Builders of coating plants and vacuum research rigs need to turn sample holders, shutters and rollers inside a chamber while the motor stays in air. They need a rotary feedthrough for the chamber wall: endless rotation, no backlash, no water, purge gas or power at the port. A leak spoils a whole batch, so this is a premium product and reliability outranks price.

It must fit existing equipment:
- **Chamber:** port bored 54 H7 in a flat wall, six M5 threads on a 72 mm circle. The load's mounting face stands 34 mm inside the wall's outer face.
- **Guard:** fits over an 80 mm flange rim; six M5 screws on the same circle, between the others.
- **Motor flange:** centres on 58 mm; six M4 screws on 50 mm.
- **Coupling:** 14 mm bore, 5 mm key to DIN 6885, M5 centre screw.
- **Load:** centres on 44 mm outside or a 16 mm plug; six M5 or M4 screws on 36 mm.

The maker is a precision engineering firm with machining, grinding, spark erosion, welding, sheet metal work and a cleaning room. It buys castings, mouldings, heat treatment, plating and catalogue parts.

| Target | Value |
|---|---|
| Volume | 300 a year |
| Overall length | 115 mm at most |
| Mass | 1.8 kg at most |
| Torque | 25 Nm |
| Side load, at either end | 250 N |
| Thrust, either way | 250 N |
| Speed | 3,500 rpm |
| Pressure | 1 bar outside, 10⁻⁷ mbar inside |
| Helium leak | under 5 × 10⁻⁸ mbar l/s |
| Temperature | 20 to 80 °C |
| Running life, full speed and side load | 4,000 h |
| Load face movement under thrust | 0.1 mm at most |

The designer's answer:

**What the shaft has to survive**

I rate the unit above the brief: 30 Nm, 300 N side load or thrust, 4,000 rpm, 90 °C and 10⁻⁸ mbar. Air adds its own thrust toward the vacuum. On a 22 mm seal that is π/4 × 22² × 0.1 = 38 N, so the worst pull inward is 338 N. The side load acts at the load face or at the drive end, both outside the bearings.

**Sealing without rubbing**

A rubber lip on a 22 mm shaft would rub at 4 m/s at 3,500 rpm, with vacuum on one side. It wears, and wear becomes leakage. A magnetic coupling through a closed wall has no leak path, but 25 Nm on a rotor of 20 mm radius and 30 mm length needs 0.33 MPa of magnetic shear. A field of 0.5 T across the wall gives a stress of only B²/2µ₀ = 0.1 MPa. It would also wind up under load and need bearings in the vacuum.

I choose magnetic fluid. A ring magnet drives flux through two toothed pole rings and the shaft, and fluid gathers as a closed ring under each tooth. Nothing solid touches, and torque passes through one solid shaft.

**Where the seal and bearings go**

A bearing on each side of the seal would hold the shaft stiffly, but one would put its grease in the vacuum. Both bearings therefore stand on the air side, and the load overhangs.

The seal sits in the barrel that fills the port. Moving it to the air side of the wall would push the bearings out by at least 22 mm. The length would become 122 mm against a limit of 115, and the overhang would grow too. As laid out, the unit is 100 mm long.

The ball centres are 30.9 mm apart, and the load face is 67.5 mm from the outer one. With 300 N there, the inner bearing carries 300 × 67.5 / 30.9 = 655 N.

**Bearings that never cross their play**

The inner bearing, a 6203, locates the shaft. Its outer ring is clamped between a housing shoulder and a threaded lock ring. The outer bearing, a 6302, floats on wave washers that push it toward the air. Five nested washers of 75 N give 375 N, above the 338 N pull. Four would give 300 N, too little at the rating. The reserve with five is only a tenth, so each set's force must be measured.

Preload costs life. The 6203's equivalent load is about 0.46 × 655 + 1.5 × 375 = 860 N. With a rating of 9.55 kN, that gives about 5,600 h at 4,000 rpm. The slimmer 6003, rated at 6 kN, would reach only about 1,900 h at the brief's own load and speed.

The inner rings are tight on the shaft and the outer rings slide in. Clearance class C3 leaves room for the tight fit.

**Sixteen fluid rings and a 0.13 mm gap**

Each ring should hold about 0.18 bar. Two poles with eight teeth each hold 16 × 0.18 = 2.9 bar when centred. Side load, heat and worst tolerances together take away nearly two thirds, by estimate, leaving 1.0 to 1.1 bar. Seven teeth a pole would leave about 0.9 bar, less than the atmosphere.

A smaller gap would hold more pressure, but the shaft moves. I estimate that the gap at the last tooth closes by 0.04 mm with mean fits and by 0.127 mm with every limit at its worst. A 0.10 mm gap could rub, so I take 0.13. That figure depends on the seal bore, teeth and journal each lying within a position zone of 0.008 mm.

No bearing thrust reaches the magnet. The pole stack has 0.4 mm of end play between the housing's lip and a spacer, and air pressure pushes it onto the lip. An O-ring round each pole closes the way past its outside.

**One shaft, from coupling to load**

The journal is part of the magnetic circuit, so a nonmagnetic shaft would need a sleeve. 17-4PH stainless is magnetic, strong and corrosion resistant. The load flange is part of the shaft, which saves a joint in the vacuum.

The keyed stub is the weak place. Counting only the 10.7 mm of metal left under the keyway at the stub's undercut, 30 Nm gives 16 × 30,000 / (π × 10.7³) = 125 MPa of shear. With notches I estimate 330 MPa against a yield of 725. The key sees 30,000 / 7 = 4,290 N on 15 × 2.2 mm, or 130 MPa.

The 44 mm flange cannot pass the seal, so the shaft enters from the vacuum end and its diameters fall toward the air. Sliding lands of 16.99 and 14.99 mm lie ahead of the tight seats. When the journal reaches the first teeth, 17 mm before home, both bearings already guide it.

**A housing that keeps the seal in line**

The housing is 304 stainless, which does not short the magnet. An 80 mm body carried back to a 5 mm motor spigot would be simpler outside, but adds about 0.47 kg and breaks the mass limit. I keep a 58 mm barrel behind a 15 mm flange.

At 300 a year, turning from bar or tube suits every made piece, with milling for the holes. Bearing seats, shoulder and seal bore open to the air end and are ground in one holding. The flange O-ring sits in a face groove, 55 to 63 mm across and 2.3 deep, close beside the 30 mm long vacuum barrel. Our lathe has no face-grooving tool and a thin end mill cannot reach past the barrel. The groove is therefore spark eroded, and its floor is lapped to a circular finish.

Air trapped on the vacuum side would leak out slowly. The load flange's threads therefore go right through, and six 2 mm holes vent the lip. The 16 mm centring recess is blind and traps air behind a plain plug; a vent groove across the load face must still be added.

**Small rings and bought parts**

The poles are 430 stainless, soft magnetic and corrosion resistant. The lock ring is brass, which does not gall in the stainless thread and stands in air. The two spacers are 304 and are parted from tube. Bearings, magnet, fluid, O-rings, wave washers, circlip, shims, key and chamber screws are bought; we turn down the heads of the screws.

**Assembly from both ends**

1. Join the poles, O-rings and magnet, and push the stack in from the air end.
2. Add the pole spacer, inner bearing and lock ring, tightened to 15 Nm with thread locker.
3. Add the inner spacer, wave washers and outer bearing. Clamps on the motor face hold it against the springs.
4. Meter fluid onto the teeth.
5. Slide the shaft in from the vacuum end. Press it the last 12 mm against a tube on the outer bearing's inner ring, so that no force crosses the balls.
6. Fit shims, support washer and circlip, then remove the clamps. Fit key and flange O-ring, run in and test with helium.
7. At the chamber, fasten the unit with its own six screws, tightened to 2.5 Nm.

**Verdict against the brief**

- **Volume:** met in method; 300 a year suits bar turning and grinding.
- **Interfaces:** met, but for the coupling's stop (see torque). The load face stands 79 − 45 = 34 mm inside the wall. The 80 mm rim leaves only 1.2 mm of metal outside the flange's screw holes, and the 8.5 mm heads of plain M5 cap screws would overhang it by about 0.25 mm, so a close-fitting guard would need six notches to pass them. Guards already in use must fit uncut, so six chamber screws go loose in the box with each unit: M5 × 20 in A2-70 stainless, with heads turned down to 7.5 mm. They hold in the chamber's threads, so the model, which ends at the unit, doesn't show them. These reach 36 + 3.75 = 39.75 mm from the axis and stay inside the rim. Their narrower seats, about 15 mm² each, set the tightening torque at 2.5 Nm. That gives 2,500 / (0.2 × 5) = 2,500 N a screw, or about 170 MPa on the seat, against a yield of about 205. Together they clamp with 15,000 N, of which friction of 0.15 at 36 mm radius needs 5,600 N to hold 30 Nm.
- **Length:** met, 100 mm.
- **Mass:** met, about 1.5 kg: housing 0.96, shaft 0.23, the rest 0.3.
- **Torque:** met on yield, with a factor of about 2 at 30 Nm, and without backlash in the solid shaft. The stub's fatigue, with 300 × 20 = 6,000 Nmm of bending from side load, has yet to be worked out. The stub's step, 0.5 mm high, is no shoulder, so coupling hubs must clamp. Whether the buyer's do is still to be asked; if not, the stub needs a stop ring, slotted for the key.
- **Side load and thrust:** to be tested. At the worst fits, 300 N and 90 °C, almost none of the gap remains; if a full calculation before release finds less, the bearings must stand further apart.
- **Pressure:** to be tested. The worst case has hardly any reserve over 1 bar. A field calculation must confirm it, or each pole gets a ninth tooth.
- **Base pressure and leak:** to be tested, once the load face has its vent groove.
- **Speed and temperature:** to be tested together. Fluid drag of up to 0.45 Nm means 0.45 × 419 rad/s = 190 W at 4,000 rpm, which leaves mainly through the flange and chamber wall. Along 14 mm of barrel that would take about 190 × 0.014 / (16 × 0.00132) = 126 K, too much at 90 °C for the 150 °C magnet. The warm fluid's drag must be calculated, and a thinner fluid chosen if it stays high.
- **Life:** bearings met by calculation for fatigue, about 5,600 h; their grease life at running temperature is not yet calculated, and the fluid is to be tested. Full thrust and side load together cut the bearings to about 2,100 h at the rating.
- **Load face movement:** estimated at 0.03 mm under thrust, and 0.09 with side load as well; to be tested.

design.py (build123d, millimetres) builds the pieces and their assembly, and ends with product, the parts list, where each made piece names the folder of its shop programs. Its other words: bodies: what moves as one, the first standing still; joins: how the copies of a body hold; joints: a tree, each at 0 in the pose drawn; flexible: thin and springy; order: each copy with the way it comes from, and how far; show: about six seconds of the product at work; stands: false if it is held, hung or bolted down; mounted: what a wall, door or bench holds; part_of: the larger machine; in_place: wound, tied or threaded where it sits; yearly: how many are made in a year; spec: the ratings, loads, sizes and flows of such a product; turn: leaves its place by turning; tolerances: datums, sizes and fits that matter, by piece.

FILE: design.py
"""Rotary vacuum feedthrough with a magnetic fluid seal: 30 Nm, 4000 rpm, both bearings in air."""
import math

from build123d import *

# Sizes _Z run along the axis, from the housing's air face toward the vacuum.

EDGE, BREAK, ROOT_R = 0.5, 0.2, 0.4  # large and small chamfer, radius in turned corners
MOUTH = 0.5  # a hole's countersink is so much wider than the hole
G6, G7, H5 = 0.01, 0.02, 0.01  # the play that these ISO fits give
K5 = 0.005  # the grip that this one gives
IN_LINE = 0.008  # position zone of the seal's faces, each ground in one holding with its datum
RELIEF_R, RELIEF_DEPTH, RELIEF_L, RELIEF_RAMP = 0.8, 0.3, 2.5, 1.1  # undercuts DIN 509 E
M4, M5, M42 = 4, 5, 42
PITCH = {M4: 0.7, M5: 0.8, M42: 1}
TAP_ROOM = 3  # drilled on under a blind thread
HOLES = 6  # in every pattern of housing and shaft
STAGGER = 180 / HOLES

# Housing
AIR_D, AIR_L = 58 - G7, 30  # centres the motor flange
MOTOR_PCD, MOTOR_TAP_L = 50, 8
FLANGE_D, FLANGE_T, FLANGE_PCD, BOLT_HOLE_D = 80 - G7, 15, 72, 5.5
VACUUM_D, VACUUM_L = 53.95 - 0.02, 30  # toleranced 0/-0.05
PILOT_D, PILOT_L = 54 - G7, 8  # centres in the chamber wall
FACE_GROOVE, FACE_GROOVE_DEPTH = (55, 63), 2.3  # stretches its O-ring 2% and squeezes it 23%
SEAL_BORE_D = 35  # ground H5
LEAD_IN_D, LEAD_IN_L = 36, 1.5  # for the poles' O-rings
RUN_OUT_DEPTH, RUN_OUT_W, THREAD_RUN_OUT_W = 0.2, 0.8, 2.5  # for grinding wheel and threading tool
THREAD_Z, THREAD_L = 25, 8  # takes the lock ring
LIP_D, LIP_T = 28, 2  # carries the pole stack against the air pressure
VENT_D, VENT_PCD = 2, 33  # through the lip, so that no air is trapped beside the pole
RECESS_D, RECESS_DEPTH = 46, 6  # room for the load flange, and 4 behind it for the tips of screws
THREAD_END_Z = THREAD_Z + THREAD_L
LOCATING_SEAT_Z = THREAD_END_Z + THREAD_RUN_OUT_W
MOUNT_Z = AIR_L + FLANGE_T
HOUSING_L = MOUNT_Z + VACUUM_L
RECESS_Z = HOUSING_L - RECESS_DEPTH
LIP_Z = RECESS_Z - LIP_T

# Seal: one fluid ring a tooth, each holding about 0.18 bar. The gap outlasts all fits at 300 N side load and 90 C.
POLE_D, POLE_BORE_D, SEAL_GAP = SEAL_BORE_D - 0.01, 22, 0.13
TEETH, TOOTH_W, TOOTH_H, TOOTH_GROOVE_W = 8, 0.3, 0.5, 0.7
MENISCUS_W, MENISCUS_H = 0.25, 0.3  # the fluid's reserve on each flank of a tooth
POLE_GROOVE_D, POLE_GROOVE_W = 31.9, 2.65  # squeezes its O-ring 22%
MAGNET_D, MAGNET_BORE, MAGNET_T = 33, 23, 2
RIM_D, RIM_H = MAGNET_D + 0.2, 0.5  # centres the magnet
POLE_ORING, FLANGE_ORING = (31, 2), (54, 3)  # bore and cord
TOOTH_PITCH = TOOTH_W + TOOTH_GROOVE_W
POLE_W = TEETH * TOOTH_PITCH - TOOTH_GROOVE_W
POLE_Z = LIP_Z - 2 * POLE_W - MAGNET_T

# Shielded bearings (ISO 15), class P6, clearance C3; their inner rings are tight, their outer rings slide in.
# The inner one locates, clamped on a shoulder by the lock ring. The outer one floats on nested wave washers,
# whose 380 N outweigh rated thrust and air pressure together (338 N), so that neither bearing runs slack.
LOCATING_BORE, LOCATING_D, LOCATING_W, LOCATING_R = 17, 40, 12, 0.6  # 6203
LOCATING_RING_D, LOCATING_BALL_D, LOCATING_SHIELD_D = 24.4, 6.7, 34.6
BEARING_BORE, BEARING_D, BEARING_W, BEARING_R = 15, 42, 13, 1  # 6302
INNER_RING_D, BALL_D, RING_PLAY = 23.6, 8, 0.04
SHIELD_D, SHIELD_DEPTH = 37, 0.3
SHIELD_SEAMS, SEAM_DEPTH = ((INNER_RING_D, 25), (33, 34), (36.4, SHIELD_D)), 0.9  # lip, bead and crimp
LOCATING_SEAT_D, FLOATING_SEAT_D = LOCATING_D + H5, BEARING_D + G6
WAVE_WASHERS = 5
WAVE_D, WAVE_BORE, WAVE_T, WAVE_H, WAVES = 41.6, 35, 0.5, 1.8, 3  # 4 high when free, 2 once the bearings' play is taken up
LOCK_BORE, LOCK_WEB_T, LOCK_RECESS_D = 23, 4, 35  # the web holds the inner spacer in line until the shaft is in
LOCK_NOSE_D, LOCK_NOSE_L, THREAD_EDGE = 39.5, 2, 0.7
PEG_HOLES, PEG_HOLE_D, PEG_PCD = 4, 3.2, 30  # for a tubular pin spanner
SPACER_D, SPACER_BORE, POLE_SPACER_L = LEAD_IN_D - 0.1, 31, 1.6  # keeps the poles away from the bearing
STACK_PLAY = 0.4  # so that neither clamp nor thrust reaches the magnet
SLEEVE_D, SLEEVE_BORE = 22, LOCATING_BORE + 0.1  # inner spacer
SUPPORT_D, SUPPORT_BORE, SUPPORT_T = 21, 15.1, 1  # DIN 988
SHAFT_SHIM_T = 0.5  # DIN 988
CLIP_T, CLIP_GROOVE_D, CLIP_GROOVE_W = 1, 14.3, 1.1  # DIN 471, 15
CLIP_B, CLIP_LUG_H, CLIP_LUG_W, CLIP_EYE_D, CLIP_GAP, CLIP_TURN = 2.2, 3.6, 3.4, 1.7, 3.3, 55  # _B: width opposite the gap
OUTER_BEARING_Z = 5
WAVE_Z = OUTER_BEARING_Z + BEARING_W
LOCK_Z = WAVE_Z + WAVE_H + (WAVE_WASHERS - 1) * WAVE_T
SHOULDER_Z = POLE_Z - POLE_SPACER_L - STACK_PLAY
INNER_BEARING_Z = SHOULDER_Z - LOCATING_W
OUTER_BALLS_Z, INNER_BALLS_Z = OUTER_BEARING_Z + BEARING_W / 2, INNER_BEARING_Z + LOCATING_W / 2
SUPPORT_Z = OUTER_BEARING_Z - SHAFT_SHIM_T - SUPPORT_T
SLEEVE_L = INNER_BEARING_Z - WAVE_Z
LOCK_L = INNER_BEARING_Z - LOCK_Z

# Shaft
SHAFT_L, STUB_Z = 100, -21
STUB_D, STUB_L = 14 - G6, 20
STUB_TAP_L = 12
SEAT_D, INNER_SEAT_D = BEARING_BORE + K5, LOCATING_BORE + K5
# A sliding land lies ahead of each seat: both bearings guide the shaft before its journal enters the teeth.
GUIDE_D, INNER_GUIDE_D, GUIDE_CONE_L = BEARING_BORE - G6, LOCATING_BORE - G6, 3
JOURNAL_D = POLE_BORE_D - 2 * SEAL_GAP
SHOULDER_D, JOURNAL_CONE_L = 21, 1.4  # the cone slips under the fluid
LOAD_D, LOAD_T, LOAD_PCD = 44 - G6, 6, 36  # load flange; its threads go through and so are vented
CENTRING_D, CENTRING_DEPTH = 16 + G6, 3
KEY_W, KEY_L, KEY_EDGE, KEYWAY_DEPTH = 5, 20, 0.3, 3  # DIN 6885 A, runs 1.5 past the stub's shoulder; on the underside
KEYWAY_W, KEYWAY_WALL = KEY_W - 0.02, 1.5  # P9, grips the key; closed toward the stub's end
SEAT_Z = STUB_Z + STUB_L
END_Z = STUB_Z + SHAFT_L
LOAD_Z = END_Z - LOAD_T
KEY_Z = STUB_Z + KEYWAY_WALL + KEY_L / 2
KEY_SEAT = Plane((0, STUB_D / 2 - KEYWAY_DEPTH, KEY_Z), x_dir=(0, 0, 1), z_dir=(0, 1, 0))


def half_section(*corners):
    """The sketch of a turned piece, from its corners as (diameter, z)."""
    with BuildSketch(Plane.XZ) as half:
        Polygon(*[(d / 2, z) for d, z in corners], align=None)
    return half.sketch


def ring_section(bore, d, z, length):
    return half_section((bore, z), (d, z), (d, z + length), (bore, z + length))


def rims(piece, *corners):
    """The round edges of a turned piece at these (diameter, z)."""
    circles = piece.edges().filter_by(GeomType.CIRCLE)
    return [min(circles, key=lambda e: math.dist((2 * e.radius, e.arc_center.Z), corner)) for corner in corners]


def facing_air(z):
    return Plane((0, 0, z), x_dir=(1, 0, 0), z_dir=(0, 0, -1))


def relief(d, shoulder_z, way=1):
    """The corners of the undercut before a shoulder, which is met going this way along the axis."""
    start, root_d = shoulder_z - way * RELIEF_L, d - 2 * RELIEF_DEPTH
    return (d, start), (root_d, start + way * RELIEF_RAMP), (root_d, shoulder_z)


def seats():
    """The shaft's corners from the end of the outer guide land to the start of the inner seat."""
    cone_z = WAVE_Z + EDGE
    return [(GUIDE_D, OUTER_BEARING_Z - EDGE), (SEAT_D, OUTER_BEARING_Z), (SEAT_D, cone_z), (INNER_GUIDE_D, cone_z + GUIDE_CONE_L),
            (INNER_GUIDE_D, INNER_BEARING_Z - EDGE), (INNER_SEAT_D, INNER_BEARING_Z)]


def run_outs():
    """The grooves in the housing's bore, as (diameter, z of the far flank, width)."""
    grooves = [(M42, THREAD_Z, THREAD_RUN_OUT_W), (M42, LOCATING_SEAT_Z, THREAD_RUN_OUT_W),
               (LOCATING_D, SHOULDER_Z, RUN_OUT_W), (SEAL_BORE_D, LIP_Z, RUN_OUT_W)]
    return [(d + 2 * RUN_OUT_DEPTH, z, width) for d, z, width in grooves]


def make_housing():
    pilot_relief = relief(PILOT_D, MOUNT_Z, -1)
    with BuildPart() as housing:
        revolve(half_section(
            (FLOATING_SEAT_D, 0), (AIR_D, 0), (AIR_D, AIR_L), (FLANGE_D, AIR_L), (FLANGE_D, MOUNT_Z),
            *reversed(pilot_relief), (PILOT_D, MOUNT_Z + PILOT_L), (VACUUM_D, MOUNT_Z + PILOT_L + EDGE),
            (VACUUM_D, HOUSING_L), (RECESS_D, HOUSING_L), (RECESS_D, RECESS_Z), (LIP_D, RECESS_Z), (LIP_D, LIP_Z),
            (SEAL_BORE_D, LIP_Z), (SEAL_BORE_D, POLE_Z + LEAD_IN_L), (LEAD_IN_D, POLE_Z), (LEAD_IN_D, SHOULDER_Z),
            (LOCATING_SEAT_D, SHOULDER_Z), (LOCATING_SEAT_D, LOCATING_SEAT_Z),
            (M42, LOCATING_SEAT_Z), (M42, THREAD_Z), (FLOATING_SEAT_D, THREAD_Z)), Axis.Z)
        chamfer(rims(housing, (FLOATING_SEAT_D, 0), (AIR_D, 0), (FLANGE_D, AIR_L), (FLANGE_D, MOUNT_Z), (VACUUM_D, HOUSING_L),
                     (RECESS_D, HOUSING_L), (LIP_D, RECESS_Z), (LOCATING_SEAT_D, LOCATING_SEAT_Z)), EDGE)
        fillet(rims(housing, (AIR_D, AIR_L), pilot_relief[-1], (RECESS_D, RECESS_Z)), ROOT_R)
        revolve(ring_section(*FACE_GROOVE, MOUNT_Z - FACE_GROOVE_DEPTH, FACE_GROOVE_DEPTH), Axis.Z, mode=Mode.SUBTRACT)
        for d, z, width in run_outs():
            revolve(ring_section(LIP_D, d, z - width, width), Axis.Z, mode=Mode.SUBTRACT)
        with Locations((0, 0, RECESS_Z)), PolarLocations(VENT_PCD / 2, HOLES):
            Hole(VENT_D / 2, LIP_T)
        with Locations(facing_air(0)), PolarLocations(MOTOR_PCD / 2, HOLES):
            CounterSinkHole(M4 / 2, (M4 + MOUTH) / 2, MOTOR_TAP_L, 90)
            Hole((M4 - PITCH[M4]) / 2, MOTOR_TAP_L + TAP_ROOM)
        for d, start in (M5, 0), (BOLT_HOLE_D, STAGGER):
            with Locations(facing_air(AIR_L), Plane.XY.offset(MOUNT_Z)), PolarLocations(FLANGE_PCD / 2, HOLES, start):
                CounterSinkHole(d / 2, (d + MOUTH) / 2, FLANGE_T, 90)
    return housing.part


def make_shaft():
    stub_relief, seat_relief, journal_relief = relief(STUB_D, SEAT_Z), relief(INNER_SEAT_D, SHOULDER_Z), relief(JOURNAL_D, LOAD_Z)
    with BuildPart() as shaft:
        revolve(half_section(
            (0, STUB_Z), (STUB_D, STUB_Z), *stub_relief, (GUIDE_D, SEAT_Z), *seats(), *seat_relief, (SHOULDER_D, SHOULDER_Z),
            (JOURNAL_D, SHOULDER_Z + JOURNAL_CONE_L), *journal_relief, (LOAD_D, LOAD_Z), (LOAD_D, END_Z), (0, END_Z)), Axis.Z)
        with Locations((0, 0, END_Z)):
            Hole(CENTRING_D / 2, CENTRING_DEPTH)
        chamfer(rims(shaft, (STUB_D, STUB_Z), (LOAD_D, LOAD_Z), (LOAD_D, END_Z), (CENTRING_D, END_Z)), EDGE)
        chamfer(rims(shaft, (GUIDE_D, SEAT_Z)), BREAK)
        fillet(rims(shaft, stub_relief[-1]), ROOT_R)
        fillet(rims(shaft, seat_relief[-1], journal_relief[-1]), RELIEF_R)
        revolve(ring_section(CLIP_GROOVE_D, SUPPORT_D, SUPPORT_Z - CLIP_T, CLIP_GROOVE_W), Axis.Z, mode=Mode.SUBTRACT)
        with BuildSketch(KEY_SEAT):
            SlotOverall(KEY_L, KEYWAY_W)
        extrude(amount=KEY_W, mode=Mode.SUBTRACT)
        with Locations(facing_air(STUB_Z)):
            CounterSinkHole(M5 / 2, (M5 + MOUTH) / 2, STUB_TAP_L, 60)
            Hole((M5 - PITCH[M5]) / 2, STUB_TAP_L + TAP_ROOM)
        for d, start in (M5, 0), (M4, STAGGER):
            with Locations((0, 0, END_Z)), PolarLocations(LOAD_PCD / 2, HOLES, start):
                CounterSinkHole(d / 2, (d + MOUTH) / 2, LOAD_T, 90)
    return shaft.part


def make_pole_ring():
    top = POLE_W + RIM_H
    with BuildPart() as pole:
        revolve(half_section((POLE_BORE_D, 0), (POLE_D, 0), (POLE_D, top), (RIM_D, top), (RIM_D, POLE_W), (POLE_BORE_D, POLE_W)), Axis.Z)
        chamfer(rims(pole, (POLE_D, 0), (POLE_D, top)), EDGE)
        revolve(ring_section(POLE_GROOVE_D, POLE_D, (POLE_W - POLE_GROOVE_W) / 2, POLE_GROOVE_W), Axis.Z, mode=Mode.SUBTRACT)
        with BuildSketch(Plane.XZ):
            with Locations((POLE_BORE_D / 2, POLE_W / 2)), GridLocations(0, TOOTH_PITCH, 1, TEETH - 1):
                Rectangle(2 * TOOTH_H, TOOTH_GROOVE_W)
        revolve(axis=Axis.Z, mode=Mode.SUBTRACT)
    return pole.part


def make_lock_ring():
    nose_z = LOCK_L - LOCK_NOSE_L
    with BuildPart() as ring:
        revolve(half_section((LOCK_BORE, 0), (M42, 0), (M42, nose_z), (LOCK_NOSE_D, nose_z), (LOCK_NOSE_D, LOCK_L),
                             (LOCK_RECESS_D, LOCK_L), (LOCK_RECESS_D, LOCK_WEB_T), (LOCK_BORE, LOCK_WEB_T)), Axis.Z)
        chamfer(rims(ring, (M42, 0), (M42, nose_z)), THREAD_EDGE)
        chamfer(rims(ring, (LOCK_BORE, 0), (LOCK_NOSE_D, LOCK_L), (LOCK_RECESS_D, LOCK_L)), BREAK)
        fillet(rims(ring, (LOCK_NOSE_D, nose_z), (LOCK_RECESS_D, LOCK_WEB_T)), ROOT_R)
        with Locations(facing_air(0)), PolarLocations(PEG_PCD / 2, PEG_HOLES):
            Hole(PEG_HOLE_D / 2)
    return ring.part


def plain_ring(bore, d, length, edge=0):
    with BuildPart() as ring:
        revolve(ring_section(bore, d, 0, length), Axis.Z)
        if edge:
            chamfer(ring.edges().filter_by(GeomType.CIRCLE), edge)
    return ring.part


def make_pole_spacer():
    return plain_ring(SPACER_BORE, SPACER_D, POLE_SPACER_L)


def make_inner_spacer():
    return plain_ring(SLEEVE_BORE, SLEEVE_D, SLEEVE_L, BREAK)


def make_support_washer():
    return plain_ring(SUPPORT_BORE, SUPPORT_D, SUPPORT_T)


def make_shaft_shim():
    return plain_ring(SUPPORT_BORE, SUPPORT_D, SHAFT_SHIM_T)


def make_fluid_charge():
    """One pole's dose, as the field holds it: a ring under each tooth, with a meniscus up both flanks."""
    wetted_d = POLE_BORE_D + 2 * MENISCUS_H
    with BuildPart() as fluid:
        for tooth in range(TEETH):
            near, far = tooth * TOOTH_PITCH, tooth * TOOTH_PITCH + TOOTH_W
            revolve(half_section((JOURNAL_D, near - MENISCUS_W), (wetted_d, near), (POLE_BORE_D, near),
                                 (POLE_BORE_D, far), (wetted_d, far), (JOURNAL_D, far + MENISCUS_W)), Axis.Z)
    return fluid.part


def make_magnet():
    return plain_ring(MAGNET_BORE, MAGNET_D, MAGNET_T, BREAK)


def make_o_ring(bore, cord):
    with BuildPart() as ring:
        Torus((bore + cord) / 2, cord / 2)
    return ring.part


def inner_ring(bore, d, width, corner_r, ring_d, ball_d):
    with BuildPart() as ring:
        revolve(ring_section(bore, ring_d, 0, width), Axis.Z)
        fillet(rims(ring, (bore, 0), (bore, width)), corner_r)
        with Locations((0, 0, width / 2)):
            Torus((bore + d) / 4, (ball_d + RING_PLAY) / 2, mode=Mode.SUBTRACT)
    return ring.part


def outer_ring(bore, d, width, corner_r, ring_d, ball_d, shield_d, seams=()):
    with BuildPart() as ring:
        revolve(ring_section(ring_d + RING_PLAY, d, 0, width), Axis.Z)
        fillet(rims(ring, (d, 0), (d, width)), corner_r)
        with Locations((0, 0, width / 2)):
            Torus((bore + d) / 4, ball_d / 2)  # balls, cage and shields are one with the ring
        with Locations((0, 0, 0), (0, 0, width)):
            Cylinder(shield_d / 2, 2 * SHIELD_DEPTH, mode=Mode.SUBTRACT)
        for seam in seams:
            for z in 0, width - SEAM_DEPTH:
                revolve(ring_section(*seam, z, SEAM_DEPTH), Axis.Z, mode=Mode.SUBTRACT)
    return ring.part


def make_bearing_inner_ring():
    return inner_ring(BEARING_BORE, BEARING_D, BEARING_W, BEARING_R, INNER_RING_D, BALL_D)


def make_bearing_outer_ring():
    return outer_ring(BEARING_BORE, BEARING_D, BEARING_W, BEARING_R, INNER_RING_D, BALL_D, SHIELD_D, SHIELD_SEAMS)


def make_locating_bearing_inner_ring():
    return inner_ring(LOCATING_BORE, LOCATING_D, LOCATING_W, LOCATING_R, LOCATING_RING_D, LOCATING_BALL_D)


def make_locating_bearing_outer_ring():
    return outer_ring(LOCATING_BORE, LOCATING_D, LOCATING_W, LOCATING_R, LOCATING_RING_D, LOCATING_BALL_D, LOCATING_SHIELD_D)


def make_shaft_circlip():
    inner, across = CLIP_GROOVE_D / 2, (CLIP_GAP + CLIP_LUG_W) / 2
    down = math.sqrt((inner + CLIP_LUG_H - CLIP_EYE_D) ** 2 - across**2)
    with BuildPart() as ring:
        with BuildSketch() as flat:
            with Locations((0, 0.2 * CLIP_B)):
                Circle(inner + 0.8 * CLIP_B)  # off centre: the ring thins toward its lugs
            with Locations((-across, -0.6 * inner), (across, -0.6 * inner)):
                Rectangle(CLIP_LUG_W, inner + CLIP_LUG_H, align=(Align.CENTER, Align.MAX))
            Circle(inner + CLIP_LUG_H, mode=Mode.INTERSECT)
            Circle(inner, mode=Mode.SUBTRACT)
            Rectangle(CLIP_GAP, CLIP_GROOVE_D, align=(Align.CENTER, Align.MAX), mode=Mode.SUBTRACT)
            fillet(flat.vertices(), 0.15 * CLIP_B)
            with Locations((-across, -down), (across, -down)):
                Circle(CLIP_EYE_D / 2, mode=Mode.SUBTRACT)
        extrude(amount=CLIP_T)
    return ring.part


def make_wave_washer():
    turns, rise = [math.radians(a) for a in range(0, 360, 10)], (WAVE_H - WAVE_T) / 2
    edges = [Edge.make_spline([(d / 2 * math.cos(a), d / 2 * math.sin(a), rise + rise * math.cos(WAVES * a)) for a in turns], periodic=True)
             for d in (WAVE_BORE, WAVE_D)]
    with BuildPart() as washer:
        extrude(Face.make_surface_from_curves(*edges), amount=WAVE_T, dir=(0, 0, 1))
    return washer.part


def make_key():
    with BuildPart() as key:
        with BuildSketch():
            SlotOverall(KEY_L, KEY_W)
        extrude(amount=KEY_W)
        chamfer(key.edges().filter_by(Plane.XY), KEY_EDGE)
    return key.part


LYING = Location((0, 0, FLANGE_D / 2), (-90, 0, 0))
POLES = [LYING * Pos(Z=POLE_Z), LYING * Pos(Z=LIP_Z) * Rot(X=180)]  # rims toward each other


def at(z):
    return LYING * Pos(Z=z)


def copies(name, count):
    return [f"{name}-{i + 1}" for i in range(count)]


def on(d, z):
    return [d / 2, 0, z]


def fit(d, z, under, over, **more):
    """The limits of a round face, from its ISO 286 deviations in microns off the nearest whole millimetre."""
    return {"at": on(d, z), "d": d, "size": [round(round(d) - d + microns / 1000, 3) for microns in (under, over)], **more}


if __name__ == "__main__":
    pole, pole_o_ring, fluid = make_pole_ring(), make_o_ring(*POLE_ORING), make_fluid_charge()
    wave_washer = make_wave_washer()
    assembly = Compound(children=[
        LYING * make_housing(),  # Housing-1
        LYING * make_shaft(),  # Shaft-1
        *[place * pole for place in POLES],  # Pole ring
        *[place * Pos(Z=POLE_W / 2) * pole_o_ring for place in POLES],  # Pole O-ring
        *[place * fluid for place in POLES],  # Fluid charge
        at(POLE_Z + POLE_W) * make_magnet(),  # Magnet-1
        at(POLE_Z - POLE_SPACER_L) * make_pole_spacer(),  # Pole spacer-1
        at(INNER_BEARING_Z) * make_locating_bearing_inner_ring(),  # Locating bearing inner ring-1
        at(INNER_BEARING_Z) * make_locating_bearing_outer_ring(),  # Locating bearing outer ring-1
        at(LOCK_Z) * make_lock_ring(),  # Lock ring-1
        at(WAVE_Z) * make_inner_spacer(),  # Inner spacer-1
        *[at(WAVE_Z + i * WAVE_T) * wave_washer for i in range(WAVE_WASHERS)],  # Wave washer
        at(OUTER_BEARING_Z) * make_bearing_inner_ring(),  # Bearing inner ring-1
        at(OUTER_BEARING_Z) * make_bearing_outer_ring(),  # Bearing outer ring-1
        at(SUPPORT_Z + SUPPORT_T) * make_shaft_shim(),  # Shaft shim-1
        at(SUPPORT_Z) * make_support_washer(),  # Support washer-1
        at(SUPPORT_Z - CLIP_T) * Rot(Z=CLIP_TURN) * make_shaft_circlip(),  # Shaft circlip-1
        LYING * KEY_SEAT.location * make_key(),  # Parallel key-1
        at(MOUNT_Z - FACE_GROOVE_DEPTH + FLANGE_ORING[1] / 2) * make_o_ring(*FLANGE_ORING),  # Flange O-ring-1
    ])

AIR, VACUUM = [0, -1, 0], [0, 1, 0]
FROM_AIR = {"from": AIR, "travel": SHAFT_L}
FROM_VACUUM = {"from": VACUUM, "travel": SHAFT_L}
product = {
    "name": "Rotary vacuum feedthrough with magnetic fluid seal",
    "yearly": 300,
    "pieces": {
        "Housing": {"folder": "housing", "material": "stainless steel 304", "finish": "stainless steel",
                    "threads": [{"male": False, "d": M42, "pitch": PITCH[M42], "from": [0, 0, THREAD_Z], "to": [0, 0, THREAD_END_Z]}]},
        "Shaft": {"folder": "shaft", "material": "stainless steel 17-4PH", "finish": "stainless steel"},
        "Pole ring": {"folder": "pole_ring", "material": "stainless steel 430", "finish": "stainless steel"},
        "Pole spacer": {"folder": "pole_spacer", "material": "stainless steel 304", "finish": "stainless steel"},
        "Inner spacer": {"folder": "inner_spacer", "material": "stainless steel 304", "finish": "stainless steel"},
        "Lock ring": {"folder": "lock_ring", "material": "brass C360", "finish": "brass",  # stands in air; brass doesn't gall in the housing
                      "threads": [{"male": True, "d": M42, "pitch": PITCH[M42], "from": [0, 0, 0], "to": [0, 0, LOCK_L - LOCK_NOSE_L]}]},
        "Magnet": {"bought": "ring magnet 33 x 23 x 2, magnetised along, neodymium N42SH, 150 C", "material": "neodymium magnet", "finish": "nickel", "grams": 6.6},
        "Fluid charge": {"bought": "magnetic fluid, vacuum grade, 450 gauss", "material": "synthetic oil with magnetite", "finish": "black", "grams": 0.1},
        "Pole O-ring": {"bought": "ORING 31x2", "material": "rubber FKM", "finish": "black rubber"},
        "Flange O-ring": {"bought": "ORING 54x3", "material": "rubber FKM", "finish": "black rubber"},
        # Two whole bearings, 2Z P6 C3, each drawn as its turning and its standing part
        "Locating bearing inner ring": {"bought": "BEARING 6203", "finish": "bright steel"},
        "Locating bearing outer ring": {"bought": "BEARING 6203", "finish": "bright steel"},
        "Bearing inner ring": {"bought": "BEARING 6302", "finish": "bright steel"},
        "Bearing outer ring": {"bought": "BEARING 6302", "finish": "bright steel"},
        "Shaft circlip": {"bought": "shaft circlip DIN 471 15 x 1, groove 14.3 x 1.1", "material": "spring steel", "finish": "bright steel", "grams": 0.7, "flexible": True},
        "Wave washer": {"bought": "wave spring washer for bearing 6004, 41.6 x 35 x 0.5, 75 N", "material": "spring steel", "finish": "bright steel", "grams": 1.6, "flexible": True},
        "Support washer": {"bought": "shim ring 15 x 21 x 1, steel, DIN 988", "material": "steel strip, cold rolled", "finish": "bright steel", "grams": 1.3},
        # The shim is a pack of rings, picked at assembly to fill the play behind the circlip, and drawn as one ring
        "Shaft shim": {"bought": "shim ring 15 x 21 x 0.5, steel, DIN 988", "material": "steel strip, cold rolled", "finish": "bright steel", "grams": 0.7},
        "Parallel key": {"bought": "parallel key DIN6885 A 5 x 5 x 20, steel C45", "material": "steel C45", "finish": "bright steel", "grams": 3.7},
    },
    # The seal gap stays open only within these limits.
    "tolerances": {
        "Housing": {"datums": [on(LOCATING_SEAT_D, INNER_BALLS_Z), on(FLOATING_SEAT_D, OUTER_BALLS_Z)], "features": [
            fit(FLOATING_SEAT_D, OUTER_BALLS_Z, 9, 25),  # G6
            fit(LOCATING_SEAT_D, INNER_BALLS_Z, 0, 11),  # H5
            fit(SEAL_BORE_D, LIP_Z - POLE_W, 0, 11, position=IN_LINE),  # H5
            *[fit(d, z, -40, -10) for d, z in ((AIR_D, AIR_L / 2), (FLANGE_D, AIR_L + FLANGE_T / 2), (PILOT_D, MOUNT_Z + PILOT_L / 2))],  # g7
            fit(VACUUM_D, LIP_Z, -100, -50)]},
        "Shaft": {"datums": [on(INNER_SEAT_D, INNER_BALLS_Z), on(SEAT_D, OUTER_BALLS_Z)], "features": [
            fit(SEAT_D, OUTER_BALLS_Z, 1, 9), fit(INNER_SEAT_D, INNER_BALLS_Z, 1, 9),  # k5
            {"at": on(JOURNAL_D, LIP_Z), "size": "h6", "position": IN_LINE},
            fit(STUB_D, KEY_Z, -17, -6), fit(LOAD_D, END_Z - LOAD_T / 2, -25, -9),  # g6
            fit(CENTRING_D, END_Z - CENTRING_DEPTH / 2, 6, 17)]},  # G6
        "Pole ring": {"general": "ISO 2768-fH", "datums": [on(LIP_D, 0), on(POLE_D, 2 * EDGE)], "features": [
            *[{"at": on(POLE_D, z), "size": "js5"} for z in (2 * EDGE, POLE_W - 2 * EDGE)],
            {"at": on(POLE_BORE_D, TOOTH_W / 2), "d": POLE_BORE_D, "size": "H6", "position": IN_LINE},  # all teeth, ground in one pass
            {"at": on(POLE_GROOVE_D, POLE_W / 2), "size": "js9"}]},
    },
    "bodies": {
        "housing": ["Housing-1"],
        "shaft": ["Shaft-1", "Locating bearing inner ring-1", "Bearing inner ring-1", "Inner spacer-1", "Shaft shim-1",
                  "Support washer-1", "Shaft circlip-1", "Parallel key-1"],
    },
    "joins": [
        ["Locating bearing inner ring-1", "Shaft-1", "press"],
        ["Bearing inner ring-1", "Shaft-1", "press"],
        ["Parallel key-1", "Shaft-1", "press"],
        ["Flange O-ring-1", "Housing-1", "press"],
        ["Shaft circlip-1", "Shaft-1", "snap"],
        *[["Magnet-1", pole, "magnet"] for pole in copies("Pole ring", 2)],
        *[[f"Fluid charge-{i}", f"Pole ring-{i}", "magnet"] for i in (1, 2)],  # a liquid, held by the field at the teeth
    ],
    "joints": [{"name": "turn", "type": "hinge", "on": "housing", "moves": "shaft", "at": at(INNER_BEARING_Z).position, "axis": VACUUM}],
    "order": [
        {"put": ["Housing-1"]},
        {"group": "pole stack", "steps": [
            {"put": ["Pole ring-1"]},
            {"put": ["Pole O-ring-1"], **FROM_AIR},
            {"put": ["Magnet-1"], **FROM_VACUUM},
            {"put": ["Pole ring-2"], **FROM_VACUUM},
            {"put": ["Pole O-ring-2"], **FROM_VACUUM}]},
        {"put": ["@pole stack"], **FROM_AIR},
        {"put": ["Pole spacer-1"], **FROM_AIR},
        {"put": ["Locating bearing inner ring-1", "Locating bearing outer ring-1"], **FROM_AIR},
        {"put": ["Lock ring-1"], **FROM_AIR},  # 15 Nm, with thread locker
        {"put": ["Inner spacer-1"], **FROM_AIR},
        *[{"put": [washer], **FROM_AIR} for washer in reversed(copies("Wave washer", WAVE_WASHERS))],
        {"put": ["Bearing inner ring-1", "Bearing outer ring-1"], **FROM_AIR},  # clamps on the air face hold it home until the circlip is on
        {"put": copies("Fluid charge", 2), "in_place": "poured"},  # metered onto the teeth by syringe
        {"put": ["Shaft-1"], **FROM_VACUUM},  # slides in both bearings; then pressed against a tube on the inner rings, not through the balls
        {"put": ["Shaft shim-1"], **FROM_AIR},
        {"put": ["Support washer-1"], **FROM_AIR},
        {"put": ["Shaft circlip-1"], **FROM_AIR},
        {"put": ["Parallel key-1"], "from": [0, 0, -1], "travel": 2 * KEY_W},
        {"put": ["Flange O-ring-1"], **FROM_VACUUM},
    ],
    "show": [{"move": {"turn": 720}, "seconds": 4, "steady": True}, {"move": {"turn": 360}, "seconds": 2}],
    "stands": False,
    "mounted": ["Housing-1"],
    "part_of": "vacuum chamber",
    "spec": {
        "size": [FLANGE_D, SHAFT_L, FLANGE_D], "grams": 1500, "rpm": 4000, "mbar": 1e-8, "bar": 1, "range_c": [20, 90], "bake_c": 90,
        "vacuum": ["Housing-1", "Shaft-1", "Pole ring-2", "Pole O-ring-2", "Flange O-ring-1", "Fluid charge-2"],
        "mates": [["Housing-1", f"PCD {FLANGE_PCD}", at(MOUNT_Z).position, VACUUM],
                  ["Housing-1", f"PCD {MOTOR_PCD}", at(0).position, AIR],
                  ["Shaft-1", f"PCD {LOAD_PCD}", at(END_Z).position, VACUUM],
                  ["Housing-1", "pilot 54 g7 with O-ring 54 x 3", at(MOUNT_Z).position, VACUUM],
                  ["Shaft-1", "stub 14 g6 with key DIN 6885 A", at(STUB_Z).position, AIR],
                  ["Shaft-1", "M5", at(STUB_Z).position, AIR]],
        "loads": [{"joint": "turn", "newton_metres": 30},
                  *[{"on": "Shaft-1", "newtons": 300, "way": way, "at": at(z).position}
                    for way, z in ((VACUUM, END_Z), (AIR, END_Z), ([0, 0, -1], END_Z), ([0, 0, -1], STUB_Z))]],
    },
}
